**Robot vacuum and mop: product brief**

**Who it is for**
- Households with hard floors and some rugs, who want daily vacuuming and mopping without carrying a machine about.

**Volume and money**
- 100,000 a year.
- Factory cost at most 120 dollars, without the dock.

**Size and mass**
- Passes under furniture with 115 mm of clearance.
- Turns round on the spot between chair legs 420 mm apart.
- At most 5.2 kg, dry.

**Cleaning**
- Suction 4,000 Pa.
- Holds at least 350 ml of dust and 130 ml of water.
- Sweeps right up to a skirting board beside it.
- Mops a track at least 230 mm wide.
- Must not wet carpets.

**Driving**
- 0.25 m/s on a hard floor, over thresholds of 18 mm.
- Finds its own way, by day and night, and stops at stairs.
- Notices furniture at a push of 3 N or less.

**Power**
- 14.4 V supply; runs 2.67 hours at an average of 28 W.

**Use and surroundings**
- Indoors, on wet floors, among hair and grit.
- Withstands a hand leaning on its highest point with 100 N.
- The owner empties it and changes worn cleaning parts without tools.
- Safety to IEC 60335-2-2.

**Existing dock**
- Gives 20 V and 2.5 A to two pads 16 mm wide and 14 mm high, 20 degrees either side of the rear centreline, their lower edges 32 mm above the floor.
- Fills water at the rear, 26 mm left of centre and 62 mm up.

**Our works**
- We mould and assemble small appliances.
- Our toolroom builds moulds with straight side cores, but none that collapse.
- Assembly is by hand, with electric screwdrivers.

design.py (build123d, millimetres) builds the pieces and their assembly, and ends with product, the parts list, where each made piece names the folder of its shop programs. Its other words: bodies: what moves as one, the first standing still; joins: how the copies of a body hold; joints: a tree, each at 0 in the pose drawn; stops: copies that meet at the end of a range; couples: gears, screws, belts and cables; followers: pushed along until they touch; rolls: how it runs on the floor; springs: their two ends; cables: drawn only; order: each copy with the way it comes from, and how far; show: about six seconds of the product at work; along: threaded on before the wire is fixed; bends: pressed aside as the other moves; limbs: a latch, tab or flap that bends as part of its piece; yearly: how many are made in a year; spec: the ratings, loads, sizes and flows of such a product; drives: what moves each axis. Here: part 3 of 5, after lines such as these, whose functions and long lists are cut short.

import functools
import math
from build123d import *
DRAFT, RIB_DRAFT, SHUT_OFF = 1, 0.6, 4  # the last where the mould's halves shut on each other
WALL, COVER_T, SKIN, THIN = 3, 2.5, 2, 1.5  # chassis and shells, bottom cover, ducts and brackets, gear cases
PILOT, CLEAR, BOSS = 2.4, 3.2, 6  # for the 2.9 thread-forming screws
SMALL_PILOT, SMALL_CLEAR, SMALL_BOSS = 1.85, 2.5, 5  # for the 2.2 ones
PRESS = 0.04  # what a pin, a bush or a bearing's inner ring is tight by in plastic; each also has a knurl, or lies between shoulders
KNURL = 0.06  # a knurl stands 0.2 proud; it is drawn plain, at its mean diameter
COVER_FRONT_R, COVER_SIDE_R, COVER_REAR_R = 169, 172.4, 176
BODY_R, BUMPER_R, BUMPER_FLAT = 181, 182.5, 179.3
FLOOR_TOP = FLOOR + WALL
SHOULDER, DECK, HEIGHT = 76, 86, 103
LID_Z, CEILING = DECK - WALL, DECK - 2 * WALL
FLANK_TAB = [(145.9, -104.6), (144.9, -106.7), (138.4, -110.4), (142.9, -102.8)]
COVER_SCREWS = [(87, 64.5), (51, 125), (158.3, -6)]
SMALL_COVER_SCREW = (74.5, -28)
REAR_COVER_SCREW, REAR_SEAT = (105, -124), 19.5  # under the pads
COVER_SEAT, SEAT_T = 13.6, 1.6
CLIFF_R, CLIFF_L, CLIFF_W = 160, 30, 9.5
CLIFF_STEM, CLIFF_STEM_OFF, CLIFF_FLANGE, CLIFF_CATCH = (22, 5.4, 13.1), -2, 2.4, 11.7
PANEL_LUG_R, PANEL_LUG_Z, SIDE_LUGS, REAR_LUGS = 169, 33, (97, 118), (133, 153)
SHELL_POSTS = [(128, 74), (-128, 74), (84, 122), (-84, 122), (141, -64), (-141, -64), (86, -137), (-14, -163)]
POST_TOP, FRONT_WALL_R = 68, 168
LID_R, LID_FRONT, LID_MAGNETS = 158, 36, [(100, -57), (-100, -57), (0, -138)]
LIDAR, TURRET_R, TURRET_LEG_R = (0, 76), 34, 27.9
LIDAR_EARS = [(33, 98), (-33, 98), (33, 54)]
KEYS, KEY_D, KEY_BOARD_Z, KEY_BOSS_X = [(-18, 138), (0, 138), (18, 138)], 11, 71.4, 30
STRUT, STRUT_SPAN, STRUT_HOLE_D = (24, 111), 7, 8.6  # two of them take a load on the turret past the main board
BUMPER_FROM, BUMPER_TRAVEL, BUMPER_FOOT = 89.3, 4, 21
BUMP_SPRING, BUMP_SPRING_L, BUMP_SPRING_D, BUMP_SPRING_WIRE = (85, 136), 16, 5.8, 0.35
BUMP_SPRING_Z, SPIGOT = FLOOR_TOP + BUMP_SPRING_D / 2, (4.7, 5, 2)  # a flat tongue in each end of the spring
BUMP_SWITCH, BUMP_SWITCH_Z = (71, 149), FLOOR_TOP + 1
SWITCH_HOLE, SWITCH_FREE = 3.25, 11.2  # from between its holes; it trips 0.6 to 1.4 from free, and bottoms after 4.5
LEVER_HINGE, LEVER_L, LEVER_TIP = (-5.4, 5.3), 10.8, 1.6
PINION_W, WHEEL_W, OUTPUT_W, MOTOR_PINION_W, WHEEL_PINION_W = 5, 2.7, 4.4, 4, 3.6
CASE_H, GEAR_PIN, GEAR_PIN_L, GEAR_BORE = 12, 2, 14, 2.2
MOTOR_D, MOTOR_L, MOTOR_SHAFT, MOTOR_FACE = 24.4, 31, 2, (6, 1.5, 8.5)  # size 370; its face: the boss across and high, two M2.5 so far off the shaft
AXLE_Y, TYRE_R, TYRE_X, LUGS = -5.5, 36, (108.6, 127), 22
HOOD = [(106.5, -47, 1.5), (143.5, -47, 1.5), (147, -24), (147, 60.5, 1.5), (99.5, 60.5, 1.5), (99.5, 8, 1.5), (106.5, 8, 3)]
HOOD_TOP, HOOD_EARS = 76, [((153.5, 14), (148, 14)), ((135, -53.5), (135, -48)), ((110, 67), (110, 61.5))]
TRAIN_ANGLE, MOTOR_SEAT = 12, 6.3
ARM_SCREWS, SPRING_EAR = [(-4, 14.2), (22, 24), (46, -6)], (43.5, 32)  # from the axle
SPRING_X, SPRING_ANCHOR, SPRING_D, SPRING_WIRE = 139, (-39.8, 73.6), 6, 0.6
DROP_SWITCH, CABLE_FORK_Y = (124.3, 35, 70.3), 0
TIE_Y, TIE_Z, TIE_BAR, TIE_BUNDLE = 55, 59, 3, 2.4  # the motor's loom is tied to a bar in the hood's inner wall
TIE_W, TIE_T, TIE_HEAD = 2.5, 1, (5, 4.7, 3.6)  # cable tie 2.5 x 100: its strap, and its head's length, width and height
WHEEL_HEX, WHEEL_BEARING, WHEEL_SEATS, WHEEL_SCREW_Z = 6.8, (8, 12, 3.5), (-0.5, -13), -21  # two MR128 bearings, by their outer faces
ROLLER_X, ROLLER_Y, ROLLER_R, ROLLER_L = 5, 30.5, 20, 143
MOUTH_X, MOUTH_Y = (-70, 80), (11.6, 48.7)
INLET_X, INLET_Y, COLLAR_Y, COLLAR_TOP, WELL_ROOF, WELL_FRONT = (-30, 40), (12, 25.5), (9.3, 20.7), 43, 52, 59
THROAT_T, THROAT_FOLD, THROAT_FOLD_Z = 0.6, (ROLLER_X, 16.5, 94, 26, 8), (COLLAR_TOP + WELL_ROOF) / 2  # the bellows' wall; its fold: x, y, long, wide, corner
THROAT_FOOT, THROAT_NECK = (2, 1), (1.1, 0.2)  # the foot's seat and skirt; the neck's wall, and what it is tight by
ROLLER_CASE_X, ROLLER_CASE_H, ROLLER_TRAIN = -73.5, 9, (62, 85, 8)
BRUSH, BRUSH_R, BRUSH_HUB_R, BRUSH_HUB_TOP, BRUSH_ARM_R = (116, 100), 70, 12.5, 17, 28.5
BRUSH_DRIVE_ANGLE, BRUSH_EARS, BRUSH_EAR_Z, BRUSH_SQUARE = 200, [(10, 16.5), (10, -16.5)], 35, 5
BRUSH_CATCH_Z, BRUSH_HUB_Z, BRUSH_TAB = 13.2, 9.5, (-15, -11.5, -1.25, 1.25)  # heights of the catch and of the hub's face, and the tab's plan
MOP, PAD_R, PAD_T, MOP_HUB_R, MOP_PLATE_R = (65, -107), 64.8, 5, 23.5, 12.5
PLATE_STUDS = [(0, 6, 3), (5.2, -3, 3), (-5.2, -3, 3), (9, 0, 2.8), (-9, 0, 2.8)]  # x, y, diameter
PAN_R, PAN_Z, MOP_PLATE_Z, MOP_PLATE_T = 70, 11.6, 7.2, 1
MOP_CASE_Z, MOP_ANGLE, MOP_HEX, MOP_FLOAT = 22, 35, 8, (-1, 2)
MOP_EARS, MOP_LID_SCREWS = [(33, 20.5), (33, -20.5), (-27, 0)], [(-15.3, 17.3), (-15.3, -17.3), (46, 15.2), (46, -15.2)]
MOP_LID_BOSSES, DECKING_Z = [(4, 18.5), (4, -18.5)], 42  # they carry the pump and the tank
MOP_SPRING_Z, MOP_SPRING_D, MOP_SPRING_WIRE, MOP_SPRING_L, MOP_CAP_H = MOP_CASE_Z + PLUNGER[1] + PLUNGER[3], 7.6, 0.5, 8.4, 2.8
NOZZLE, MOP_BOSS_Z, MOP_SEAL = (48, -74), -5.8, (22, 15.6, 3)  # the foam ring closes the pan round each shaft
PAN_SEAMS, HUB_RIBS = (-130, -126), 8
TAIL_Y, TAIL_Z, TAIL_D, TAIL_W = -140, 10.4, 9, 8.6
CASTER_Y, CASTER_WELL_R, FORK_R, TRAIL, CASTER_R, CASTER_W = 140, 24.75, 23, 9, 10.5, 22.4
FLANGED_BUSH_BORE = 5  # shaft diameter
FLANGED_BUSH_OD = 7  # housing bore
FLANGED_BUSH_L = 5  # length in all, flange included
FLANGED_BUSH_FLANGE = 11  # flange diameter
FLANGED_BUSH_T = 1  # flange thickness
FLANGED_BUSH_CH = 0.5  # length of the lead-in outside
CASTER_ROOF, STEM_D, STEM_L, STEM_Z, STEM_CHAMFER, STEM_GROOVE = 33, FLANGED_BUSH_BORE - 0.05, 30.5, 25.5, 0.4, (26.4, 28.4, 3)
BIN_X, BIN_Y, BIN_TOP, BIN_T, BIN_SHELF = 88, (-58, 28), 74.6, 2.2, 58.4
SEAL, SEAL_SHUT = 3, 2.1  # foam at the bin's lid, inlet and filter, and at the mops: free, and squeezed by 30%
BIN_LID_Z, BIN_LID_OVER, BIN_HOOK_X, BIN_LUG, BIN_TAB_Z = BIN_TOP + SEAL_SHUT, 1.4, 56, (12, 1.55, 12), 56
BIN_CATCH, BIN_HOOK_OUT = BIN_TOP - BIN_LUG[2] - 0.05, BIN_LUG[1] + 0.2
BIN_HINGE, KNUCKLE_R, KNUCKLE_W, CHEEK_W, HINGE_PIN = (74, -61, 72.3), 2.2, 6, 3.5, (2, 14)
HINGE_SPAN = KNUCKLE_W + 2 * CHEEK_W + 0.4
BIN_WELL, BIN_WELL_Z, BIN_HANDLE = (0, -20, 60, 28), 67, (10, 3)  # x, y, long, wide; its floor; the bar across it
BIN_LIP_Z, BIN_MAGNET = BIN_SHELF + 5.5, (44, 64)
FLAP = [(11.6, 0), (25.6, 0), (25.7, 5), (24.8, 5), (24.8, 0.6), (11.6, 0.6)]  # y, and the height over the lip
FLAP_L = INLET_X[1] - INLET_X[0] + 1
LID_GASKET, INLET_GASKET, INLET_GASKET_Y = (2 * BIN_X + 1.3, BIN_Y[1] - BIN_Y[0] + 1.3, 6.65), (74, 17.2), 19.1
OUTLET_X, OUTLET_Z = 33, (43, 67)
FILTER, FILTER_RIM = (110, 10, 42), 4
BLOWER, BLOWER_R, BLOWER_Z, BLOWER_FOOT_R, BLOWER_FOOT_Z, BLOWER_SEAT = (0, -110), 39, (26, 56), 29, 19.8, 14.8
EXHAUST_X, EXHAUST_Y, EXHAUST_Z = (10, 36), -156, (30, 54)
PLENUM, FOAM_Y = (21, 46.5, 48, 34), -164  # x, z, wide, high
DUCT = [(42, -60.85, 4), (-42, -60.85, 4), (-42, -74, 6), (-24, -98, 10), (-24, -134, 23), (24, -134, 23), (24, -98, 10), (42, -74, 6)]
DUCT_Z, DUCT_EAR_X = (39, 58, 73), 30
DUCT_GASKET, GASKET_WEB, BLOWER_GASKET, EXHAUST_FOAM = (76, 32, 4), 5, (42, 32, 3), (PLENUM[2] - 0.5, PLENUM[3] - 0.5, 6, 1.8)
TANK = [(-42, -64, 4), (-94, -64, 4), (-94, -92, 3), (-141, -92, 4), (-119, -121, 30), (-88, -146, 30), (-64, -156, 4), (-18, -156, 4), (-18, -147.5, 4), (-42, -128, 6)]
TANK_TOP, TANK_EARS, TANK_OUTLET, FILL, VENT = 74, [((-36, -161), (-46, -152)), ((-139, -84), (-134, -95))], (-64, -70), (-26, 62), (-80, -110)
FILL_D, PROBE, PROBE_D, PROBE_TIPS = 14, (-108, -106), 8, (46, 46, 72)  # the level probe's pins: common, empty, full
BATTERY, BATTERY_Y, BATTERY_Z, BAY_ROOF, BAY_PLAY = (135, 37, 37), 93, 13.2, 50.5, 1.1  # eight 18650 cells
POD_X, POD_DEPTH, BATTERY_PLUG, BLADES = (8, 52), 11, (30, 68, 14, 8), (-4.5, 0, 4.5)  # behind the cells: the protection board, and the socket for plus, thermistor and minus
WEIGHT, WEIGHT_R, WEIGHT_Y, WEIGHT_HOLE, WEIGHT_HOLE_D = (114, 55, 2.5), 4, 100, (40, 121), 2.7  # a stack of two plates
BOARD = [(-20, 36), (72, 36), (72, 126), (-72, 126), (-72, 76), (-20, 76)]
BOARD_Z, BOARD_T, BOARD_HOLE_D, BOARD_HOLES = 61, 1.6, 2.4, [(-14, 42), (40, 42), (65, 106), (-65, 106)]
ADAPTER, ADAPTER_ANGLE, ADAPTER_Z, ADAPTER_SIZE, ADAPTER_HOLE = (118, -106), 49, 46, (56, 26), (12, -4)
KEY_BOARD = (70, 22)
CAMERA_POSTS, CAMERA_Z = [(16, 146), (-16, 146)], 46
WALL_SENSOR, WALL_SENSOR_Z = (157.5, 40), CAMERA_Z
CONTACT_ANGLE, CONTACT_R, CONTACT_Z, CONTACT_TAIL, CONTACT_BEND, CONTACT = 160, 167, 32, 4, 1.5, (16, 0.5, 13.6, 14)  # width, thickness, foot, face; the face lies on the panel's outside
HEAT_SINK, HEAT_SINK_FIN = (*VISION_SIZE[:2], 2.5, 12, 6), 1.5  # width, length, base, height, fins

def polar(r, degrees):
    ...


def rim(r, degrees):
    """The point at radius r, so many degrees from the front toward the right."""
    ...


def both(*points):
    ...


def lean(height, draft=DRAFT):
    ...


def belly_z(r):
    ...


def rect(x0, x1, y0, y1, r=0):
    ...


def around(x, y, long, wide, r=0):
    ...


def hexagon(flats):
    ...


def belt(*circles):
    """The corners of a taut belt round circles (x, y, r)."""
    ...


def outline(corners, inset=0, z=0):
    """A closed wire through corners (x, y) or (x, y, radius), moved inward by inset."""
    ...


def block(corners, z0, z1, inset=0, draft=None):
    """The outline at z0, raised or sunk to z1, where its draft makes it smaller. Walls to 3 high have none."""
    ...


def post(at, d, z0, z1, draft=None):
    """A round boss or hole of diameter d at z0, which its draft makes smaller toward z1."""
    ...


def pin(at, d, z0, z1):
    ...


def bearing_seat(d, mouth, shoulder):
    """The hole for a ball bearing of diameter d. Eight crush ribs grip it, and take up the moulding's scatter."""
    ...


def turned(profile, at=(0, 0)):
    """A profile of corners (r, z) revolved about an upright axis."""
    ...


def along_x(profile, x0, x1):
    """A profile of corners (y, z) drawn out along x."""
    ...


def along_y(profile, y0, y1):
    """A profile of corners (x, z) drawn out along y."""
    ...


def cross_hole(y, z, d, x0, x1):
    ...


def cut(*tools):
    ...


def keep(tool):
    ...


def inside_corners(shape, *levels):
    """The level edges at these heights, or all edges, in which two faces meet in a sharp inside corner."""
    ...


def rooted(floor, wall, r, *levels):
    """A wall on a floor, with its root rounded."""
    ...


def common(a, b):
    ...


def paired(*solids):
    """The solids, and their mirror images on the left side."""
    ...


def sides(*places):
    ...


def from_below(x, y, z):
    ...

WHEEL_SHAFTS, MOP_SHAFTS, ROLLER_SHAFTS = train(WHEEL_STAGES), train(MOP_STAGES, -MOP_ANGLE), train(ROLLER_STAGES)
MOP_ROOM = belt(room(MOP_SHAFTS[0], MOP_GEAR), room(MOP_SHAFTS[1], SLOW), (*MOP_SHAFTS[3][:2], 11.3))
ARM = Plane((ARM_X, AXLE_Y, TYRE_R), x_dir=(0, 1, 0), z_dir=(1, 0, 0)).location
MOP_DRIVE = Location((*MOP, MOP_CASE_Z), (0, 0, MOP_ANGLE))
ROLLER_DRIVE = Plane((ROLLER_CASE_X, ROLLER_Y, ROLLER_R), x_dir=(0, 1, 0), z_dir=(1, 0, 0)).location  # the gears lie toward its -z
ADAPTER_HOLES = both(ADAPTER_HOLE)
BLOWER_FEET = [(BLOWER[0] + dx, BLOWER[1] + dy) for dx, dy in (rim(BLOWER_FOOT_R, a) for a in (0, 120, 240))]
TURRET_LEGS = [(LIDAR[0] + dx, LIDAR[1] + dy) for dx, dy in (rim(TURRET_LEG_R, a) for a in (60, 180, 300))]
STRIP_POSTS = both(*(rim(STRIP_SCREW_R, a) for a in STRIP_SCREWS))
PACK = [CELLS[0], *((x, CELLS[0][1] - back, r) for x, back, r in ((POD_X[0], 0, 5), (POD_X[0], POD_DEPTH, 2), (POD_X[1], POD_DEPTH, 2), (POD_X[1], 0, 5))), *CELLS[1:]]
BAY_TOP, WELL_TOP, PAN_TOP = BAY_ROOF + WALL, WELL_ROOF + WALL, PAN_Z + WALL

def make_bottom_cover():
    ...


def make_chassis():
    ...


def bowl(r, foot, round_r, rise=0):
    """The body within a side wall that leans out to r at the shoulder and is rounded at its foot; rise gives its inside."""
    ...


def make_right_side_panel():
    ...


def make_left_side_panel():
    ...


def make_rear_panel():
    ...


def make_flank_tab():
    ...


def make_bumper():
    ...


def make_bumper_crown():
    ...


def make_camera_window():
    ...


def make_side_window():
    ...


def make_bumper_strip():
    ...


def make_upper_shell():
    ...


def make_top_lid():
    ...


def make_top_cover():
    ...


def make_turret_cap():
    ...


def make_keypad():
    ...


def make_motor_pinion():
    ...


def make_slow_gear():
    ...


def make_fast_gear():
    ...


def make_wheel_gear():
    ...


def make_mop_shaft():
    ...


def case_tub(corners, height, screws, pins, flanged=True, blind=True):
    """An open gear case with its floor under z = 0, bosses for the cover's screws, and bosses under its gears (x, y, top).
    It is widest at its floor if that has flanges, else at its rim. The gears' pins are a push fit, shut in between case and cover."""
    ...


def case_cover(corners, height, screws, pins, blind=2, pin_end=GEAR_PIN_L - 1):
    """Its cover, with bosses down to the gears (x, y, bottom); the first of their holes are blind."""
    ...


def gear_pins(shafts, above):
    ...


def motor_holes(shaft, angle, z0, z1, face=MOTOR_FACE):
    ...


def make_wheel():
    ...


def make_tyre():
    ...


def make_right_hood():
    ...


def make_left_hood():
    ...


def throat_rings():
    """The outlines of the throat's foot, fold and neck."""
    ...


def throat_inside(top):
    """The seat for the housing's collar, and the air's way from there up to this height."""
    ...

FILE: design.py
def make_throat():
    (foot, fold, neck), (seat, skirt), tight, top = throat_rings(), THROAT_FOOT, THROAT_NECK[1], BIN_SHELF - SEAL_SHUT
    bands = [(foot, -seat - THROAT_T, COLLAR_TOP - skirt, COLLAR_TOP + 0.2), (fold, 0, THROAT_FOLD_Z - 0.5, THROAT_FOLD_Z + 0.5), (neck, -tight, WELL_ROOF, WELL_TOP)]
    with BuildPart() as throat:  # a bellows of one fold, 50 Shore A: its foot is bonded on the housing's collar, and its neck sits in the chassis like a grommet
        add(Solid.make_loft([outline(ring, inset, z) for ring, inset, *heights in bands for z in heights], ruled=True))
        add(block(around(ROLLER_X, INLET_GASKET_Y, *INLET_GASKET, 1), WELL_TOP, top, inset=-0.6))
        cut(throat_inside(top))
    return throat.part


# ---- Side brushes
def bristle_profile():
    return [(19, 4.9), (BRUSH_ARM_R, 3.1), (45, 0.02), (BRUSH_R, 0.02), (BRUSH_R, 1.2), (45.1, 1.2), (19, 6.1)]


def hub_holes():
    """The holes across the mould's pull, into which the pips of the shaft snap."""
    return [pin((0, BRUSH_CATCH_Z), 2.4, -y, -y * 7).moved(Plane.XZ.location) for y in (2, -2)]


def make_brush_bristles():
    with BuildPart() as bundle:
        with BuildSketch(Plane.XZ):
            Polygon(*bristle_profile(), align=None)
        extrude(amount=2, both=True)
    return bundle.part


def make_brush_hub():
    arm = common(along_y([(4, 7.7), (BRUSH_ARM_R - 0.3, 2.2), bristle_profile()[1], (BRUSH_ARM_R - 0.2, 5.2), (12, 9.9), (4, 9.9)], -4, 4), block(rect(3, BRUSH_ARM_R + 0.5, -3.05, 3.05), 0, 11))
    with BuildPart() as hub:
        add(turned([(0, 6.6), (5.75, 6.6, 1), (5.9, 7.7), (BRUSH_HUB_R, BRUSH_HUB_Z), (BRUSH_HUB_R - 0.15, BRUSH_HUB_TOP), (0, BRUSH_HUB_TOP)]))
        with PolarLocations(0, 3):
            add(arm)
        add(block(rect(*BRUSH_TAB), BRUSH_HUB_Z, BRUSH_HUB_Z + 3))  # a tab to pull it off by
        cut(turned([(4.6, 18), (4.75, 9.2), (BRUSH_HUB_R - 1.7, 11), (BRUSH_HUB_R - 1.55, 18)]), block(around(0, 0, BRUSH_SQUARE + 0.1, BRUSH_SQUARE + 0.1), 10, 18, draft=0), *hub_holes())
        cut(*(make_brush_bristles().moved(Rot(0, 0, a)) for a in (0, 120, 240)))
    return hub.part


# ---- Mops
def make_mop_case():
    with BuildPart() as case:
        add([block(belt((x, y, 3.6), (x * 0.9 if y else x + 6, y * 0.7, 3.6)), CASE_H, CASE_H - WALL, draft=DRAFT) for x, y in MOP_EARS])
        cut(block(MOP_ROOM, CASE_H, 0, inset=-0.5))
        add([case_tub(MOP_ROOM, CASE_H, MOP_LID_SCREWS, gear_pins(MOP_SHAFTS, 0), False), post((0, 0), 21.4, -1, MOP_BOSS_Z)])
        fillet(inside_corners(case.part, -THIN).sort_by(SortBy.LENGTH)[-1], THIN / 2)
        cut(bearing_seat(18, 0, -4.5), pin((0, 0), 15.6, -6, 0), *(pin(p, CLEAR, 0, CASE_H) for p in MOP_EARS))
    return case.part


def make_mop_lid():
    top, dome = CASE_H + THIN, MOP_SPRING_Z + MOP_SPRING_L + 3.4 - MOP_CASE_Z
    with BuildPart() as lid:  # its dome bears the mop's spring, and keeps water out
        add(case_cover(MOP_ROOM, CASE_H, MOP_LID_SCREWS, gear_pins(MOP_SHAFTS, PINION_W + WHEEL_W), blind=1))  # the motor closes the second hole
        add([post((0, 0), 21.2, CASE_H + 0.5, 9), pin((0, 0), 21.2, top - 0.5, 14.4), post((0, 0), 18.4, 14, dome + 1.3), *(post(p, SMALL_BOSS, top - 0.5, DECKING_Z - MOP_CASE_Z) for p in MOP_LID_BOSSES)])
        cut(bearing_seat(18, 9, 13), post((0, 0), 15.6, 13, dome), *motor_holes(MOP_SHAFTS[3], 90, CASE_H, top), *(post(p, SMALL_PILOT, DECKING_Z - MOP_CASE_Z, top - 0.5) for p in MOP_LID_BOSSES))
        fillet([edge for edge in inside_corners(lid.part, CASE_H, dome) if edge.length > 40], THIN / 2)
    return lid.part


def make_mop_plate():
    with BuildPart() as plate:
        with BuildSketch():
            Circle(MOP_PLATE_R)
            for x, y, d in PLATE_STUDS:
                with Locations((x, y)):
                    Circle(d / 2, mode=Mode.SUBTRACT)
        extrude(amount=MOP_PLATE_T)
    return plate.part


def make_mop_disc():
    under, r = PAD_T + 1, MOP_HUB_R - 0.2
    with BuildPart() as disc:
        add(turned([(0, MOP_PLATE_Z), (MOP_PLATE_R, MOP_PLATE_Z), (MOP_PLATE_R + 0.3, 6.6), (14, 6.6), (14.3, 8.2), (15.8, 8.2), (r - 1, 2), (r - 0.1, 2), (r, under), (61, under), (61, under + 1.8), (r - 1, under + 1.8), (r - 1.4, 5.4), (r - 2, 5.4), (16.5, 10), (0, 10)]))
        with PolarLocations(15, HUB_RIBS):
            add(block(around(0, 0, 3, 0.9), 6.9, 8.4))
        add(block(hexagon(MOP_HEX), 9.5, MOP_CASE_Z, draft=RIB_DRAFT))  # the stem
        cut(make_mop_plate().moved(Pos(0, 0, MOP_PLATE_Z)), pin((0, 0), 5.1, MOP_CASE_Z - 3, MOP_CASE_Z), post((0, 0), 4, MOP_CASE_Z - 3, 10.5))
        with PolarLocations(37, 12):  # the water runs through to the pad
            cut(block(around(0, 0, 9, 14, 4), under, under + 1.8))
    return disc.part


def ring(outer, inner, thick):
    with BuildPart() as piece:
        with BuildSketch():
            Circle(outer / 2)
            Circle(inner / 2, mode=Mode.SUBTRACT)
        extrude(amount=thick)
    return piece.part


def make_mop_seal():
    return ring(*MOP_SEAL)


def make_mop_pad():
    return ring(2 * PAD_R, 2 * MOP_HUB_R, PAD_T)


# ---- Caster and tail roller
def fork_holes():
    return paired(cross_hole(-TRAIL, CASTER_R, 3 + PRESS / 2, 10, 24))


def make_caster_fork():
    def cup(t):
        top = around(0, 0, 2 * FORK_R, 2 * FORK_R, FORK_R - 0.5)
        flare = Solid.make_loft([outline(around(0, -TRAIL + 0.4, 31.4, 27.4, 13), t, 7 + t), outline(top, t, STEM_Z - 1.5)], ruled=True)
        return flare.fuse(block(top, STEM_Z - 1.5, STEM_Z, inset=t))

    pocket = around(0, -TRAIL, CASTER_W + 1, 2 * CASTER_R + 1.6, 5.5)
    with BuildPart() as fork:
        add(cup(0))
        cut(cup(1.8))
        add([common(block(shape, 7.5, top), cup(0.6)) for shape, top in ((around(0, -TRAIL - 4, CASTER_W + 5, 2 * CASTER_R + 14, 7), STEM_Z), (around(0, -TRAIL, 40, 10), CASTER_R + 4.8))])
        add(post((0, 0), 9, STEM_Z - 2, CASTER_ROOF - 0.1))
        cut(block(pocket, 6, STEM_Z - 2, draft=RIB_DRAFT))
        fillet(max(Wire.combine(inside_corners(fork.part, STEM_Z - 2)), key=lambda wire: wire.length).edges(), 1)
        cut(block(around(0, -TRAIL, 28.4, 6.4, 1), 6, CASTER_R + 3), pin((0, 0), STEM_D - PRESS, STEM_Z, 40), *fork_holes())
    return fork.part


def barrel_roller(r, end_r, wide, bore):
    with BuildPart() as roller:
        with BuildSketch(Plane.XZ):
            with BuildLine():
                ThreePointArc((end_r, -wide / 2), (r, 0), (end_r, wide / 2))
                Polyline((end_r, wide / 2), (bore / 2, wide / 2), (bore / 2, -wide / 2), (end_r, -wide / 2))
            make_face()
        revolve(axis=Axis.Z)
    return roller.part


def make_caster_roller():
    with BuildPart() as roller:
        add(barrel_roller(CASTER_R, 7.6, CASTER_W, 3.25))
        cut(*(turned([(3.2, side * 12), (6.4, side * 12), (6.2, side), (3.45, side)]) for side in (1, -1)), *(post((0, 0), 3.25, side * 3, side * 12, draft=-RIB_DRAFT) for side in (1, -1)))  # cored from both ends
    return roller.part


def make_tail_roller():
    return barrel_roller(TAIL_D / 2, 3.2, TAIL_W, 2.75)


def make_caster_stem():
    z0, z1, d = STEM_GROOVE
    with BuildPart() as stem:  # its foot is knurled for the fork
        Cylinder(STEM_D / 2, STEM_L, align=(Align.CENTER, Align.CENTER, Align.MIN))
        chamfer(stem.edges().filter_by(GeomType.CIRCLE), STEM_CHAMFER)
        cut(turned(rect(d / 2, STEM_D, z0, z1)))  # groove for an O-ring 3 x 1.5, by which the caster snaps in and pulls out
    return stem.part


# ---- Bin, duct and tank
BIN = rect(-BIN_X, BIN_X, *BIN_Y, 6)


def bin_body(t):
    profile = [(-70, FLOOR_TOP + t), (-15.9 - 0.52 * t, FLOOR_TOP + t, 4 - t), (4.7 - 0.52 * t, BIN_SHELF + t, 1.5 + t), (40, BIN_SHELF + t), (40, 90), (-70, 90)]
    return common(block(BIN, BIN_TOP + t, 20, inset=t - lean(t)), along_x(profile, -100, 100))


def bin_outlet():
    return block(rect(-OUTLET_X, OUTLET_X, *OUTLET_Z, 4), 66, 54.5, draft=DRAFT).moved(Plane.XZ.location)


def filter_y(z):
    """The filter's rear face, which leans as the bin's wall does."""
    return BIN_Y[0] + BIN_T + SEAL_SHUT + lean(BIN_TOP - z)


def at_hooks(*solids):
    """The solids at the two catches of the bin's lid, with their y pointing forward from the rim."""
    return [s.moved(Pos(x, BIN_Y[1], 0)) for s in solids for x in (BIN_HOOK_X, -BIN_HOOK_X)]


def knuckle(x, wide, top, front):
    _, y, z = BIN_HINGE
    r = KNUCKLE_R
    profile = [(y - r - 0.05, top), (y - r + 0.05, z - r, r - 0.3), (front - 0.05, z - r, r - 0.3), (front + 0.05, top)]
    return common(along_x(profile, x - wide, x + wide), block(around(x, y, wide, 20), top, z - r - 1, draft=RIB_DRAFT))


def hinge_holes(d, wide):
    """The holes across the mould's pull, for the pins of the lid's hinges."""
    x, y, z = BIN_HINGE
    return paired(cross_hole(y, z, d, x - wide / 2, x + wide / 2))


def make_bin():
    inlet, x, y = rect(*INLET_X, *INLET_Y, 4), FILTER[0] / 2 + 0.3, filter_y(FLOOR_TOP) + FILTER[1]
    with BuildPart() as tub:
        add(bin_body(0))
        cut(bin_body(BIN_T))
        fillet(inside_corners(tub.part), 0.8)  # the filter's gasket lies in this corner
        add(common(rooted(block(inlet, BIN_SHELF + 1, BIN_SHELF + BIN_T, inset=-3), block(inlet, BIN_SHELF + 1, BIN_LIP_Z, inset=-0.6), 0.8, BIN_SHELF + BIN_T), bin_body(1)))  # the seat of the flap
        wall = along_x([(BIN_Y[0] + t + lean(BIN_TOP - z), z) for t, z in ((0.4, FLOOR_TOP + 0.5), (BIN_T, FLOOR_TOP + 0.5), (BIN_T, 60), (0.4, 60))], x - 5, x + 7)
        angle = block([(x, BIN_Y[0] + 1.6), (x + SKIN, BIN_Y[0] + 1.6), (x + SKIN, y + SKIN, 1.2), (x - 6, y + SKIN), (x - 6, y), (x, y)], FLOOR_TOP + 1, 58, draft=RIB_DRAFT)
        guide, foot = wall.fuse(angle), angle.fuse(block(rect(x - 8, x + 5, BIN_Y[0] + 1.2, y + 5), FLOOR_TOP + 1, FLOOR_TOP + BIN_T))
        guide = guide.fillet(0.8, [edge for edge in inside_corners(guide) if edge.length > 20 and edge.center().Y < y - 1])
        foot = foot.fillet(0.8, [edge for edge in inside_corners(foot, FLOOR_TOP + BIN_T) if edge.center().X > x + 1.5 or edge.center().Y > y + 1.5])
        add(paired(*(s.cut(post((x - 0.35, y - 0.35), 1.6, FLOOR_TOP + 1, 59, draft=-RIB_DRAFT)) for s in (guide, foot))))  # the filter's guides, with a round relief for its corner
        add(at_hooks(block(rect(-BIN_LUG[0] / 2, BIN_LUG[0] / 2, -1, BIN_LUG[1]), BIN_TOP, BIN_TOP - BIN_LUG[2], draft=RIB_DRAFT)))
        add(paired(knuckle(BIN_HINGE[0], KNUCKLE_W, BIN_TOP, BIN_Y[0] + 1.9)))
        (x, z), y = BIN_MAGNET, BIN_Y[1]  # the seat of the magnet by which the main board finds the bin
        add(block(around(x, y, 9, 3.6), BIN_TOP, z - 1, draft=RIB_DRAFT).cut(along_y([(x - 3.15, z - 2), (x + 3.15, z - 2), (x + 3.05, z + 3.05, 3), (x - 3.05, z + 3.05, 3)], y - 3, y + 3)).solids()[0])
        cut(block(inlet, BIN_LIP_Z + 0.5, BIN_SHELF - 1, inset=1), bin_outlet(), *hinge_holes(HINGE_PIN[0], KNUCKLE_W))
    return tub.part


def hook_taper():
    """The catches of the bin's lid narrow toward their tabs."""
    return block(around(0, 0, BIN_LUG[0] + 1, 12), BIN_LID_Z + BIN_T, BIN_TAB_Z, draft=SHUT_OFF)


def catch_windows():
    """The windows over their barbs."""
    top, out = BIN_LID_Z + BIN_T, BIN_HOOK_OUT
    return at_hooks(common(along_x([(out - 1.05, BIN_CATCH), (out + 0.05, BIN_CATCH), (out + 0.2, BIN_LID_Z), (out + 0.25, top), (out - 1.05 - lean(top - BIN_CATCH, SHUT_OFF), top)], -9, 9), hook_taper()))


def make_bin_lid():
    z, top, catch, out = BIN_LID_Z, BIN_LID_Z + BIN_T, BIN_CATCH, BIN_HOOK_OUT
    well, y, (hinge_x, hinge_y, _) = around(*BIN_WELL, 6), filter_y(FLOOR_TOP + BIN_T + FILTER[2]) + FILTER[1] + 0.05, BIN_HINGE
    hook = along_x([(out + 0.2, z), (out + 0.05, catch), (out - 1.05, catch), (out - 1.05, catch - 0.5), (out, catch - 2.5), (out + 0.05, BIN_TAB_Z), (out + 1.35, BIN_TAB_Z), (out + 1.55, z)], -7, 7)
    wedge = along_x([(y - 6.1, z + 1), (y - 6, 71.7), (y - 0.05, 71.7), (y, 69), (y + 2, 66), (y + 4, 66), (y + 7, z + 1)], 50, 56)
    tongue = rect(-BIN_X, BIN_X, BIN_Y[0] + 0.6, BIN_Y[1], 6)  # it locates the lid, with room to swing at the rear
    with BuildPart() as lid:  # it swings up on two hinges at the rear, and frees the dust and the filter
        add([block(BIN, z, top, inset=-BIN_LID_OVER), block(tongue, z, BIN_TOP - 2, inset=BIN_T + 0.2, draft=RIB_DRAFT)])
        cut(block(tongue, BIN_TOP - 2, z, inset=BIN_T + 1.8, draft=RIB_DRAFT))
        add(paired(block(rect(hinge_x - HINGE_SPAN / 2 - 0.3, hinge_x + HINGE_SPAN / 2 + 0.3, hinge_y - KNUCKLE_R - 0.05, BIN_Y[0]), z, top), *(knuckle(hinge_x + side * (HINGE_SPAN - CHEEK_W) / 2, CHEEK_W, z, hinge_y + KNUCKLE_R) for side in (1, -1))))
        # two catches outside the gasket; their tabs reach under the bin, where a thumb frees each with 3 N at 0.9% of strain
        add(at_hooks(block(rect(-9, 9, -1, out + 1.55), z, top), common(hook, hook_taper())))
        # the well under the handle; wedges that hold the filter down, and press it on its gasket
        add([rooted(block(BIN, z, top), block(well, z + 1, BIN_WELL_Z - SKIN, inset=-SKIN), SKIN / 2, z), *paired(common(wedge, block(around(53, y, 1.6, 20), z + 1, 60, draft=RIB_DRAFT)))])
        cut(block(well, top, BIN_WELL_Z), *hinge_holes(HINGE_PIN[0] + 0.2, HINGE_SPAN), *catch_windows())
        fillet(inside_corners(lid.part, BIN_WELL_Z), SKIN / 2)
    return lid.part


def make_bin_handle():
    (wide, thick), long = BIN_HANDLE, BIN_WELL[3]
    with BuildPart() as handle:  # it is welded across the well, and leaves 12 mm for the fingers under it
        add([block(around(0, 0, wide, long + 12, 3), 0, thick), *(block(around(0, side * (long / 2 - 1.1), wide - 2, 2), 0, -1.5) for side in (1, -1))])
        fillet(handle.faces().sort_by()[-1].edges(), 1.2)
    return handle.part


def make_bin_flap():
    with BuildPart() as flap:  # the air lifts its leaf; without air it lies on the lip, and the dust presses it shut
        add(along_x(FLAP, -FLAP_L / 2, FLAP_L / 2))
    return flap.part


def frame_gasket(long, wide, web, thick, r=0):
    with BuildPart() as gasket:
        extrude(Face(outline(around(0, 0, long, wide, r))), thick)
        cut(block(around(0, 0, long, wide, r), 0, thick, inset=web, draft=0))
    return gasket.part


def make_lid_gasket():
    return frame_gasket(*LID_GASKET[:2], SEAL, SEAL, LID_GASKET[2])


def make_inlet_gasket():
    return frame_gasket(*INLET_GASKET, SEAL, SEAL)


def duct_seat():
    """The room for the seat of the duct's gasket; it widens upward."""
    return block(around(0, DUCT[0][1], DUCT_GASKET[0] + 0.4, 6), DUCT_Z[0], DUCT_Z[2], draft=-SHUT_OFF)


def duct_ear_room():
    """So does the room over each ear."""
    return block(around(DUCT_EAR_X, BLOWER[1], 14, 8), *DUCT_Z[1:], draft=-SHUT_OFF)


def make_duct():
    low, shelf, top = DUCT_Z
    deep = lambda t: along_x([(-50, low + t), (-70.2 + t, low + t, 3.5 - t), (-70.6 + t, shelf + t, 1 + t), (-150, shelf + t), (-150, 90), (-50, 90)], -60, 60)
    hollow = common(block(DUCT, top + 1, 30, inset=SKIN), deep(SKIN))
    with BuildPart() as duct:
        add(common(block(DUCT, top, 30), deep(0)))
        cut(hollow)
        fillet(inside_corners(duct.part), SKIN / 2)
        y = DUCT[0][1]  # the gasket's seat leans as the bin does
        add(common(along_x([(y - SKIN, low), (y + lean(top - low) + 0.02, low), (y + 0.02, top), (y - SKIN, top)], -60, 60), duct_seat()))
        pad = common(along_y([(22.5, shelf), (24.5, shelf), (24.3, top), (22.5, top)], BLOWER[1] - 9, BLOWER[1] + 9), duct_ear_room())
        add(paired(pad, block(belt((DUCT_EAR_X, BLOWER[1], 3.5), (26, BLOWER[1], 3.5)), shelf, shelf + SKIN)))
        cut(block(rect(-OUTLET_X, OUTLET_X, -65, -55), top + 1, OUTLET_Z[0]))
        cut(pin(BLOWER, 32, shelf, shelf + SKIN), *(pin((x, BLOWER[1]), SMALL_CLEAR, shelf, top) for x in (DUCT_EAR_X, -DUCT_EAR_X)))
    return duct.part


def make_duct_lid():
    top = DUCT_Z[2]
    with BuildPart() as lid:
        add([block(DUCT, top, top + SKIN), block(rect(0.1 - OUTLET_X, OUTLET_X - 0.1, DUCT[0][1] - SKIN, DUCT[0][1]), top, OUTLET_Z[1])])
        fillet(inside_corners(lid.part, top).sort_by(SortBy.LENGTH)[-1], SKIN / 2)
        add(block(DUCT, top, top - 2, inset=SKIN + 0.15).cut(block(DUCT, top, top - 2, inset=SKIN + 1.4), block(rect(-50, 50, -66, -50), 60, 80, draft=0)))  # a tongue that locates it for welding
    return lid.part


def make_duct_gasket():
    return frame_gasket(*DUCT_GASKET[:2], GASKET_WEB, DUCT_GASKET[2])


def make_blower_gasket():
    return ring(*BLOWER_GASKET)


def within_rear_wall():
    """The room inside the rear panel, less some play."""
    return bowl(BODY_R - 0.4, belly_z(COVER_REAR_R), 3, WALL + 0.3).moved(Rot(0, 0, 90))


def make_exhaust_duct():
    mouth, outlet, face = around(*PLENUM, 2), rect(*EXHAUST_X, *EXHAUST_Z), -EXHAUST_Y
    rearward = lambda *solids: [s.moved(Plane.XZ.location) for s in solids]
    with BuildPart() as duct:  # it spreads the blower's air over the foam, and leads it to the grille
        add(rearward(block(mouth, BODY_R - 3, face, inset=-SKIN), block(outlet, face, face - 3, inset=-1.6)))
        cut(*rearward(block(around(*PLENUM, 3), -FOAM_Y, face + SKIN, inset=1.4), block(mouth, BODY_R - 3, -FOAM_Y)))
        _, floor, socket = inside_corners(duct.part).group_by(Axis.Y)
        fillet(floor + socket.sort_by()[1:], 0.75)  # the socket's underside has no room for it
        cut(*rearward(block(outlet, face, face - 3, inset=-0.1), block(outlet, face, face + SKIN, inset=2)))
        keep(within_rear_wall())
    return duct.part


def make_exhaust_foam():
    return brick(*EXHAUST_FOAM)  # open cells, 30 to the inch: 8 l/s pass at 6 m/s


def fill_hole():
    return pin(FILL, 8.1, 150, 160).moved(Plane.XZ.location)


def make_tank():
    with BuildPart() as tank:
        add(block(TANK, TANK_TOP, DECKING_Z))
        fillet(tank.faces().sort_by()[0].edges(), 1.5 * BIN_T)
        add([post(TANK_OUTLET, 3.6, DECKING_Z, DECKING_Z - 6, draft=2), *(block(belt((*a, 3.6), (*b, 3.6)), TANK_TOP - WALL, TANK_TOP) for a, b in TANK_EARS)])
        cut(block(TANK, TANK_TOP, DECKING_Z + BIN_T, inset=BIN_T))
        fillet(inside_corners(tank.part, DECKING_Z + BIN_T), BIN_T / 2)
        cut(post(TANK_OUTLET, 1.8, DECKING_Z + BIN_T, DECKING_Z - 6), fill_hole(), *(pin(a, CLEAR, 60, 80) for a, _ in TANK_EARS))
    return tank.part


def make_tank_lid():
    with BuildPart() as lid:
        add([block(TANK, TANK_TOP, TANK_TOP + BIN_T), block(TANK, TANK_TOP, TANK_TOP - 2, inset=BIN_T + 0.15)])
        cut(block(TANK, TANK_TOP, TANK_TOP - 2, inset=BIN_T + 1.4), pin(VENT, 1.2, 60, 80), pin(PROBE, PROBE_D + 0.1, 60, 80))  # a vent, under a membrane; the seat of the level probe
    return lid.part


# ---- Metal pieces and boards
def make_counterweight():
    with BuildPart() as weight:
        with BuildSketch():
            RectangleRounded(*WEIGHT[:2], WEIGHT_R)
            with Locations(*both((WEIGHT_HOLE[0], WEIGHT_HOLE[1] - WEIGHT_Y))):
                Circle(WEIGHT_HOLE_D / 2, mode=Mode.SUBTRACT)
        extrude(amount=WEIGHT[2])
    return weight.part


def make_heat_sink():
    wide, long, base, high, fins = HEAT_SINK
    with BuildPart() as sink:
        with BuildSketch(Plane.XZ):
            Rectangle(wide, base, align=(Align.CENTER, Align.MIN))
            with GridLocations((wide - HEAT_SINK_FIN) / (fins - 1), 1, fins, 1):
                Rectangle(HEAT_SINK_FIN, high, align=(Align.CENTER, Align.MIN))
        extrude(amount=long / 2, both=True)
    return sink.part


def make_contact():
    wide, t, foot, face = CONTACT
    with BuildPart() as contact:
        add(along_x([(-CONTACT_TAIL, 0), (foot, 0, CONTACT_BEND + t), (foot, face), (foot - t, face), (foot - t, t, CONTACT_BEND), (-CONTACT_TAIL, t)], -wide / 2, wide / 2))
        cut(pin((0, 0), SMALL_CLEAR, 0, t))
    return contact.part


def board(corners, holes, struts=()):
    with BuildPart() as piece:
        extrude(Face(outline(corners)), BOARD_T)
        cut(*(pin(p, BOARD_HOLE_D, 0, BOARD_T) for p in holes), *(pin(p, STRUT_HOLE_D, 0, BOARD_T) for p in struts))
    return piece.part


def make_main_board():
    return board([(x, y, 2) for x, y in BOARD], BOARD_HOLES, both(STRUT))


def make_adapter_board():
    return board(around(0, 0, *ADAPTER_SIZE, 2), ADAPTER_HOLES)


def make_key_board():
    return board(around(0, 0, *KEY_BOARD, 2), both((KEY_BOSS_X, 0)))


def coil(d, wire, length):
    return ring(d, d - 2 * wire, length)


WHEEL_SPRING_ENDS = [Vector(SPRING_X, *SPRING_ANCHOR), Vector(SPRING_X, AXLE_Y + SPRING_EAR[0] - 1.5, TYRE_R + SPRING_EAR[1])]
WHEEL_SPRING_L = round((WHEEL_SPRING_ENDS[1] - WHEEL_SPRING_ENDS[0]).length, 1)


def make_wheel_spring():
    return coil(SPRING_D, SPRING_WIRE, WHEEL_SPRING_L)


def make_mop_spring():
    return coil(MOP_SPRING_D, MOP_SPRING_WIRE, MOP_SPRING_L)


def make_bumper_spring():
    return coil(BUMP_SPRING_D, BUMP_SPRING_WIRE, BUMP_SPRING_L)

# ---- Bought pieces
def pan_screw(d, length, head, high, point):
    with BuildPart() as screw:
        add(turned([(0, -length), (d / 2 - point * 0.45, -length), (d / 2, point - length), (d / 2, 0), (head / 2, 0), (head / 2, high * 0.58), (head * 0.33, high), (0, high)]))
        with Locations((0, 0, high)):  # the cross recess
            Box(head * 0.55, d * 0.25, high, mode=Mode.SUBTRACT)
            Box(d * 0.25, head * 0.55, high, mode=Mode.SUBTRACT)
    return screw.part


def dowel(d, length):
    with BuildPart() as piece:
        Cylinder(d / 2, length, align=(Align.CENTER, Align.CENTER, Align.MIN))
        chamfer(piece.edges().filter_by(GeomType.CIRCLE), d / 10)
    return piece.part


def bearing(bore, outer, wide):
    """The inner and the outer ring."""
    split = bore + (outer - bore) / 3
    return ring(split, bore, wide), ring(outer, split + 0.1, wide)


def knurled_pin(d, length, start, end):
    with BuildPart() as piece:
        add([dowel(d, length), pin((0, 0), d + KNURL, start, end)])
    return piece.part


def make_flanged_bush_bush():
    with BuildPart() as bush:
        with Locations((0, 0, FLANGED_BUSH_T - FLANGED_BUSH_L)):
            Cylinder(FLANGED_BUSH_OD / 2, FLANGED_BUSH_L, align=(Align.CENTER, Align.CENTER, Align.MIN))
        chamfer(bush.edges().filter_by(GeomType.CIRCLE).sort_by(Axis.Z)[0], FLANGED_BUSH_CH, FLANGED_BUSH_CH * math.tan(math.radians(30)), reference=bush.faces().filter_by(GeomType.CYLINDER)[0])
        Cylinder(FLANGED_BUSH_FLANGE / 2, FLANGED_BUSH_T, align=(Align.CENTER, Align.CENTER, Align.MIN))
        Cylinder(FLANGED_BUSH_BORE / 2, 3 * FLANGED_BUSH_L, mode=Mode.SUBTRACT)
        rims = bush.edges().filter_by(GeomType.CIRCLE)
        chamfer(rims.group_by(Axis.Z)[-1].sort_by(SortBy.RADIUS)[0], 0.3 * FLANGED_BUSH_T)
        fillet(rims.group_by(Axis.Z)[-1].sort_by(SortBy.RADIUS)[-1], 0.2 * FLANGED_BUSH_T)
    return bush.part


def o_ring(bore, cord):
    with BuildPart() as piece:
        Torus((bore + cord) / 2, cord / 2)
    return piece.part


def motor_can(d, length, shaft, face, encoder=False):
    boss, high, off = face
    with BuildPart() as can:  # its face lies on z = 0, its shaft points to +z
        add(turned([(0, high), (boss / 2, high), (boss / 2, 0), (d / 2, 0, 1), (d / 2, -length, 0.5), (0, -length)]))
        if encoder:  # a Hall board with its socket, and the cover of the magnet disc
            add([pin((0, 0), d - 2, -length - 1.6, -length), pin((0, 0), 13, -length - 5.5, -length), block(around(8.5, 0, 4, 10), -length - 5.5, -length, draft=0)])
        else:
            add([pin((0, 0), 7, -length - 2, -length), *(block(around(x, 0, 0.5, 2.8), -length - 3, -length) for x in (9, -9))])
        cut(pin((0, 0), shaft + 0.06, -12, high), *(pin((x, 0), 2.5, -3.5, 0) for x in (off, -off)))
    return can.part


def motor_shaft(d, length):
    with BuildPart() as shaft:
        add([pin((0, 0), d, -11.9, length), pin((0, 0), d + KNURL, length - 3.5, length)])  # its end is knurled
    return shaft.part


def make_brush_motor():
    with BuildPart() as unit:  # a flat spur gearbox with an upright motor
        add([block(belt((0, 0, 9), (26, 0, 14)), FLOOR_TOP, FLOOR_TOP + 13, draft=0), pin((0, 0), 12, 18, FLOOR_TOP), pin((26, 0), MOTOR_D, 39, 59.4), pin((26, 0), 6, 59, 61)])
        add([block(belt((x, y, 3.5), (x, y / 2, 3.5)), BRUSH_EAR_Z, BRUSH_EAR_Z + SKIN) for x, y in BRUSH_EARS])
        cut(pin((0, 0), 6.06, 17, 30), *(pin(p, CLEAR, 30, 40) for p in BRUSH_EARS))
    return unit.part


def make_brush_shaft():
    pips = [Solid.make_cone(1.15, 0.45, 0.5, Plane((0, side * BRUSH_SQUARE / 2, BRUSH_CATCH_Z), z_dir=(0, side, 0))) for side in (1, -1)]
    with BuildPart() as shaft:  # a split square with two pips
        add([pin((0, 0), 6, 17, 29.9), block(around(0, 0, BRUSH_SQUARE, BRUSH_SQUARE), 10.3, 17, draft=0), *pips])
        cut(block(around(0, 0, 8, 2.4), 10, 20, draft=0))
    return shaft.part


def make_blower():
    (z0, z1), (x0, x1), y = BLOWER_Z, EXHAUST_X, EXHAUST_Y - BLOWER[1]
    feet = [(x - BLOWER[0], fy - BLOWER[1]) for x, fy in BLOWER_FEET]
    with BuildPart() as blower:
        add([turned([(0, z0), (BLOWER_R, z0, 4), (BLOWER_R, z1, 4), (0, z1)]), block(rect(x0, x1, y, 0), *EXHAUST_Z, draft=0), pin((0, 0), 40, z0 - 3.5, z0)])
        add([pin(p, 6, BLOWER_FOOT_Z, z0 + 1) for p in feet] + [pin((x, 0), 6, z1 - 1, DUCT_Z[1]) for x in (DUCT_EAR_X, -DUCT_EAR_X)] + [block(around(23, y + 8, 10, 8), z1 - 3, z1 + 2, draft=0)])
        cut(pin((0, 0), 2 * BLOWER_R - 4, z0 + 12, z1 - 6), pin((0, 0), 30, z1 - 7, z1), block(rect(x0 + 2, x1 - 2, y, 0), z0 + 12, z1 - 6, draft=0), pin((0, 0), 3.06, z0 + 2, z0 + 13))
        cut(*(pin(p, SMALL_PILOT, BLOWER_FOOT_Z, z0) for p in feet), *(pin((x, 0), SMALL_PILOT, z1 - 4, 60) for x in (DUCT_EAR_X, -DUCT_EAR_X)))
    return blower.part


def make_impeller():
    z = BLOWER_Z[0] + 12.5
    with BuildPart() as impeller:
        add([pin((0, 0), 58, z, z + 1.5), pin((0, 0), 3, BLOWER_Z[0] + 2.1, z + 6)])
        with PolarLocations(20, 9):
            add(block(around(0, 0, 18, 1), z + 1, z + 10.5, draft=0).moved(Rot(0, 0, 40)))
    return impeller.part


def make_lidar():
    with BuildPart() as base:
        add([block(around(*LIDAR, 56, 62, 14), CEILING - 10.6, CEILING - 2.4, draft=0), pin(LIDAR, 46, CEILING - 3, DECK)])
        add([block(belt((*p, 3.5), (*LIDAR, 6)), CEILING - 9, CEILING - 7) for p in LIDAR_EARS] + [block(around(LIDAR[0] - 29, LIDAR[1], 6, 8.3), CEILING - 7, CEILING - 2.7, draft=0)])  # ears, and its socket
        cut(pin(LIDAR, 20.1, 78, 90), *(pin(p, SMALL_CLEAR, 60, 80) for p in LIDAR_EARS))
    return base.part


def make_lidar_head():
    with BuildPart() as head:
        add([turned([(0, 78.1), (10, 78.1), (10, 86.4), (23, 86.4), (23, 99, 2), (0, 99)])])
        cut(*(pin((x, 92.5), 8, -30, -19).moved(Plane.XZ.location) for x in (6, -6)))  # the sender's and the receiver's lens
    return head.part


def make_camera():
    with BuildPart() as camera:  # colour camera between two line lasers, with two infrared receivers that find the dock
        add([block(rect(-42, 42, 152, 164, 2), CAMERA_Z, CAMERA_Z + 16, draft=0), *(block(around(x, y + 2, 10, 12, 2), CAMERA_Z, CAMERA_Z + SKIN) for x, y in CAMERA_POSTS)])
        add([pin((x, CAMERA_Z + 8), d, -167, -163).moved(Plane.XZ.location) for x, d in ((0, 10), (-34, 7), (34, 7), (-18, 4), (18, 4))])
        cut(*(pin(p, SMALL_CLEAR, 40, 60) for p in CAMERA_POSTS))
    return camera.part


def snap_stem(long, wide, foot, catch, top):
    """A body with a barbed finger at each end."""
    x = long / 2
    barbs = paired(along_y([(x, catch), (x + 0.55, catch), (x + 0.55, catch + 0.3), (x, catch + 1.3)], -wide / 2, wide / 2))
    return block(around(0, 0, long, wide), foot, top, draft=0).fuse(*barbs).cut(*paired(block(around(x - 1.4, 0, 1, wide + 1), foot + 1, top, draft=0)))


def make_cliff_sensor():
    long, wide, high = CLIFF_STEM
    with BuildPart() as sensor:
        add([block(around(0, 0, CLIFF_L, CLIFF_W, 1.8), 0, CLIFF_FLANGE), snap_stem(long, wide, 2, CLIFF_CATCH + 0.05, high).moved(Pos(0, CLIFF_STEM_OFF, 0))])
    return sensor.part


def make_battery_connector():
    _, _, long, wide = BATTERY_PLUG
    with BuildPart() as connector:  # the pack is pushed on its three blades
        add([block(around(0, 0, long + 3, wide + 2), -1.5, 0), snap_stem(long - 0.2, wide - 0.2, -1, WALL + 0.05, 8), *(block(around(x, 0, 0.8, 5), -7, -1, draft=0) for x in BLADES)])
    return connector.part


def make_battery():
    (x, y, long, wide), top = BATTERY_PLUG, BATTERY[2]
    with BuildPart() as pack:
        add(block(PACK, 0, top, draft=0))
        cut(block(around(x, y, long + 4, wide + 3), top - 1.4, top), *(block(around(x + dx, y, 0.8, 6), top - 8, top, draft=0) for dx in BLADES))
    return pack.part


def make_wall_sensor():
    x, y = WALL_SENSOR
    with BuildPart() as sensor:
        add([block(rect(x + 4, x + 12, 27, 47, 1), WALL_SENSOR_Z, WALL_SENSOR_Z + 10, draft=0), block(belt((x, y, 3.5), (x + 6, y, 3.5)), WALL_SENSOR_Z, WALL_SENSOR_Z + SKIN)])
        cut(pin(WALL_SENSOR, SMALL_CLEAR, 40, 60))
    return sensor.part


def make_switch():
    with BuildPart() as case:  # the origin lies between its two holes
        add([block(rect(-6.4, 6.4, -1.5, 5), 0, 5.8, draft=0), *(block(around(x, -3.2, 0.5, 3.6), 2.3, 3.5) for x in (-5.08, 0, 5.08))])
        cut(pin((-SWITCH_HOLE, 0), 2, 0, 6), pin((SWITCH_HOLE, 0), 2, 0, 6), pin(LEVER_HINGE, 1.3, 1.2, 4.6))
    return case.part


def make_switch_lever():
    with BuildPart() as lever:  # the origin lies on its hinge
        add([pin((0, 0), 1.2, 1.3, 4.5), block(rect(0, LEVER_L, -0.15, 0.15), 1.3, 4.5, draft=0), pin((LEVER_L, 0), LEVER_TIP, 1.3, 4.5)])
    return lever.part


def make_cable_tie():
    (long, wide, high), half, tail, foot = TIE_HEAD, TIE_BAR / 2, (-(TIE_BAR + TIE_T) / 2, 0), -SKIN - 0.1
    held = [(-SKIN, -half, 0.1), (TIE_BUNDLE, -half, half - 0.1), (TIE_BUNDLE, half, half - 0.1), (-SKIN, half, 0.1)]
    with BuildPart() as tie:  # drawn tight round bar and loom; the origin lies on the bar's inner face
        add(along_x(around(*tail, long, wide, 1), foot, foot - high))
        cut(along_x(around(*tail, 2 * TIE_T, TIE_W + 0.6), foot, foot - high))  # the slot for the tail
        add([block(held, -TIE_W / 2, TIE_W / 2, inset=-TIE_T), along_x(around(*tail, TIE_T, TIE_W), 0, foot - high)])  # the strap, and its tail, cut flush
        cut(block(held, -TIE_W / 2, TIE_W / 2))
    return tie.part


def make_pump():
    z = DECKING_Z - MOP_CASE_Z
    with BuildPart() as pump:  # its inlet lies between its two outlets
        add([block(belt(*((*p, 3.5) for p in MOP_LID_BOSSES)), z, z + SKIN), block(rect(-2, 30, -13, 13, 4), z, z + 24, draft=0), cross_hole(0, z + 12, 20, -16, 0)])
        add([pin((x, z + 18), 3, -19, -12).moved(Plane.XZ.location) for x in (14, 20, 26)])
        cut(*(pin(p, SMALL_CLEAR, 0, 30) for p in MOP_LID_BOSSES))
    return pump.part


def make_fill_valve():
    with BuildPart() as valve:  # its funnel is sealed into the rear panel, so that what spills runs down outside
        add([pin((0, 0), 8, 0, 5), pin((0, 0), 10, 5, 22), pin((0, 0), FILL_D, 22, 27.5)])
        cut(pin((0, 0), 4, 0, 27.5), turned([(0, 23), (2, 23), (FILL_D / 2 - 0.8, 27.5), (0, 27.5)]))
    return valve.part


def make_level_probe():
    top = TANK_TOP + BIN_T
    with BuildPart() as probe:  # the water joins its pins
        add([pin((0, 0), PROBE_D + 3, top, top + 2.4), pin((0, 0), PROBE_D, TANK_TOP, top), *(pin(polar(2.6, 120 * k), 1, tip, TANK_TOP) for k, tip in enumerate(PROBE_TIPS))])
    return probe.part


def make_speaker():
    with BuildPart() as speaker:
        add([pin((0, 0), 28, 0, 1), turned([(0, 1), (13, 1), (11, 2.6), (6.75, 2.6), (6.75, 5), (0, 5)])])
    return speaker.part


def brick(long, wide, high, r):
    with BuildPart() as piece:
        with BuildSketch():
            RectangleRounded(long, wide, r)
        extrude(amount=high)
    return piece.part


def make_filter():
    long, deep, high = FILTER
    folds = [(4 * k - long / 2 + 1, 1.5 + (deep - 4) * (k % 2)) for k in range(28)]
    with BuildPart() as pleats:
        add(block(rect(-long / 2, long / 2, 0, deep), 0, high, draft=0))
        cut(block(rect(FILTER_RIM - long / 2, long / 2 - FILTER_RIM, -1, deep + 1), FILTER_RIM, high - FILTER_RIM, draft=0))
        add(block(folds + [(x, y + 1) for x, y in folds[::-1]], 1, high - 1, draft=0))
    return pleats.part


# ---- Places
def turned_over(place):
    return place * Rot(180, 0, 0)


def on_axis(frame, at, z, angle=0):
    return frame * Location((at[0], at[1], z), (0, 0, angle))


def standing_at(points, z):
    return [Location((p[0], p[1], z)) for p in points]


def hanging_at(points, z):
    return [from_below(p[0], p[1], z) for p in points]


def pressed_lever(switch, angle):
    return switch * Location((*LEVER_HINGE, 0), (0, 0, angle))


def reaching(start, end):
    return Plane(start, x_dir=(1, 0, 0), z_dir=Vector(end) - Vector(start)).location


LEVER_FREE, LEVER_PRESSED, LEVER_STROKE = 28, 12.9, 25
DROP_SWITCHES = [Plane((x + 2.9, y, z), x_dir=(0, 1, 0), z_dir=(-1, 0, 0)).location for x, y, z in both(DROP_SWITCH)]
BUMP_SWITCHES = [Location((*BUMP_SWITCH, BUMP_SWITCH_Z + 5.8), (0, 180, 0)), Location((-BUMP_SWITCH[0], BUMP_SWITCH[1], BUMP_SWITCH_Z))]
FILTER_PLACE = Location((0, filter_y(FLOOR_TOP + BIN_T), FLOOR_TOP + BIN_T + 0.05), (DRAFT, 0, 0))
WHEEL_MOTOR = on_axis(ARM, WHEEL_SHAFTS[3], MOTOR_SEAT, TRAIN_ANGLE - 90)  # its socket faces down, on the side of the arm's pivot
WHEEL_TIE = Location((HOOD[4][0] + lean(TIE_Z - FLOOR_TOP, RIB_DRAFT), TIE_Y, TIE_Z))
MOP_MOTOR = turned_over(on_axis(MOP_DRIVE, MOP_SHAFTS[3], CASE_H + THIN, 90))
ROLLER_MOTOR = turned_over(on_axis(ROLLER_DRIVE, ROLLER_SHAFTS[3], THIN, ROLLER_TRAIN[2] + 90))
MOP_PLACES = standing_at(both(MOP), 0)
BRUSH_PLACES = [Location((*p, 0), (0, 0, 90)) for p in both(BRUSH)]
CASTER = Location((0, CASTER_Y, 0))
END_CAP_X = MOUTH_X[1] + SKIN + 0.2
across = lambda x, y, z: Plane((x, y, z), x_dir=(0, 1, 0), z_dir=(1, 0, 0)).location
lengthwise = lambda x, y, z: Plane((x, y, z), x_dir=(1, 0, 0), z_dir=(0, 1, 0)).location

if __name__ == "__main__":
    screw, small_screw, long_screw, motor_screw = pan_screw(2.9, 9.5, 5.5, 2.4, 2.3), pan_screw(2.2, 6.5, 4.2, 1.8, 1.7), pan_screw(2.2, 9.5, 4.2, 1.8, 1.7), pan_screw(2.5, 4, 5, 2.1, 0.3)
    pinion, slow_gear, fast_gear, gear_pin = make_motor_pinion(), make_slow_gear(), make_fast_gear(), dowel(GEAR_PIN, GEAR_PIN_L)
    wheel_gear, wheel, tyre, wheel_spring = make_wheel_gear(), make_wheel(), make_tyre(), make_wheel_spring()
    wheel_motor, mop_motor, short_shaft = motor_can(MOTOR_D, MOTOR_L, MOTOR_SHAFT, MOTOR_FACE, True), motor_can(MOTOR_D, MOTOR_L, MOTOR_SHAFT, MOTOR_FACE), motor_shaft(MOTOR_SHAFT, 5.5)
    mop_case, mop_lid, mop_shaft, mop_disc, mop_plate, mop_pad = make_mop_case(), make_mop_lid(), make_mop_shaft(), make_mop_disc(), make_mop_plate(), make_mop_pad()
    wheel_inner, wheel_outer = bearing(*WHEEL_BEARING)
    mop_inner, mop_outer = bearing(12, 18, 4)
    drive_inner, drive_outer = bearing(10, 15, 4)
    idle_inner, idle_outer = bearing(3, 7, 3)
    brush_motor, brush_hub, bristles, cliff_sensor = make_brush_motor(), make_brush_hub(), make_brush_bristles(), make_cliff_sensor()
    switch, lever, flank_tab, contact, lid_magnet = make_switch(), make_switch_lever(), make_flank_tab(), make_contact(), dowel(6, 2)
    roller_end, mop_bearings = ROLLER_L / 2, [place * Pos(0, 0, z) for place in sides(MOP_DRIVE) for z in (-4.5, 9)]
    wheel_bearings = [place * Pos(0, 0, z) for place in sides(ARM) for z in (WHEEL_SEATS[0] - WHEEL_BEARING[2], WHEEL_SEATS[1])]
    assembly = Compound(children=[
        Location() * make_chassis(),  # Chassis-1
        Location() * make_bottom_cover(),  # Bottom cover-1
        *[place * screw for place in hanging_at(both(*COVER_SCREWS), COVER_SEAT) + hanging_at(both(REAR_COVER_SCREW), REAR_SEAT)],  # Cover screw
        *[place * small_screw for place in hanging_at(both(SMALL_COVER_SCREW), COVER_SEAT)],  # Small cover screw
        Location() * make_right_side_panel(),  # Right side panel-1
        Location() * make_left_side_panel(),  # Left side panel-1
        Location() * make_rear_panel(),  # Rear panel-1
        *[place * small_screw for place in standing_at(both(*(rim(PANEL_LUG_R, a) for a in SIDE_LUGS + REAR_LUGS)), PANEL_LUG_Z + 2)],  # Panel screw
        Location((*FLANK_TAB[0], BUMPER_FOOT)) * flank_tab,  # Flank tab-1
        Location((-FLANK_TAB[0][0], FLANK_TAB[0][1], SHOULDER), (0, 180, 0)) * flank_tab,  # Flank tab-2
        Location() * make_upper_shell(),  # Upper shell-1
        *[place * screw for place in hanging_at(SHELL_POSTS, POST_TOP - WALL)],  # Shell screw
        Location() * make_top_lid(),  # Top lid-1
        *[place * lid_magnet for place in standing_at(LID_MAGNETS, LID_Z - 2)],  # Lid magnet
        *[place * lid_magnet for place in standing_at(LID_MAGNETS, LID_Z - 4)],  # Shell magnet
        Location() * make_top_cover(),  # Top cover-1
        Location() * make_turret_cap(),  # Turret cap-1
        *[place * long_screw for place in hanging_at(TURRET_LEGS, CEILING)],  # Turret screw
        Location() * make_lidar(),  # Lidar-1
        Location((*LIDAR, 0)) * make_lidar_head(),  # Lidar head-1
        *[place * small_screw for place in hanging_at(LIDAR_EARS, CEILING - 9)],  # Lidar screw
        Location() * make_keypad(),  # Keypad-1
        Location((*KEYS[1], KEY_BOARD_Z)) * make_key_board(),  # Key board-1
        *[place * small_screw for place in hanging_at(both((KEY_BOSS_X, KEYS[1][1])), KEY_BOARD_Z)],  # Key board screw
        Location() * make_bumper(),  # Bumper-1
        Location() * make_bumper_crown(),  # Bumper crown-1
        Location() * make_camera_window(),  # Camera window-1
        Location() * make_side_window(),  # Side window-1
        Location() * make_bumper_strip(),  # Bumper strip-1
        *[place * long_screw for place in hanging_at(STRIP_POSTS, BUMPER_FOOT + 1.5)],  # Strip screw
        *[lengthwise(*p, BUMP_SPRING_Z) * make_bumper_spring() for p in both(BUMP_SPRING)],  # Bumper spring
        *[place * switch for place in DROP_SWITCHES + BUMP_SWITCHES],  # Switch
        *[pressed_lever(place, angle) * lever for places, angle in ((DROP_SWITCHES, LEVER_PRESSED), (BUMP_SWITCHES, LEVER_FREE)) for place in places],  # Switch lever
        *[place * pan_screw(1.7, 9.5, 3.2, 1.4, 1.4) for place in standing_at(both((BUMP_SWITCH[0] - SWITCH_HOLE, BUMP_SWITCH[1])), BUMP_SWITCH_Z + 5.8)],  # Switch screw
        Location() * make_right_hood(),  # Right hood-1
        Location() * make_left_hood(),  # Left hood-1
        *[place * screw for place in standing_at([(side * ear[0], ear[1]) for side in (1, -1) for ear, _ in HOOD_EARS], FLOOR_TOP + WALL)],  # Hood screw
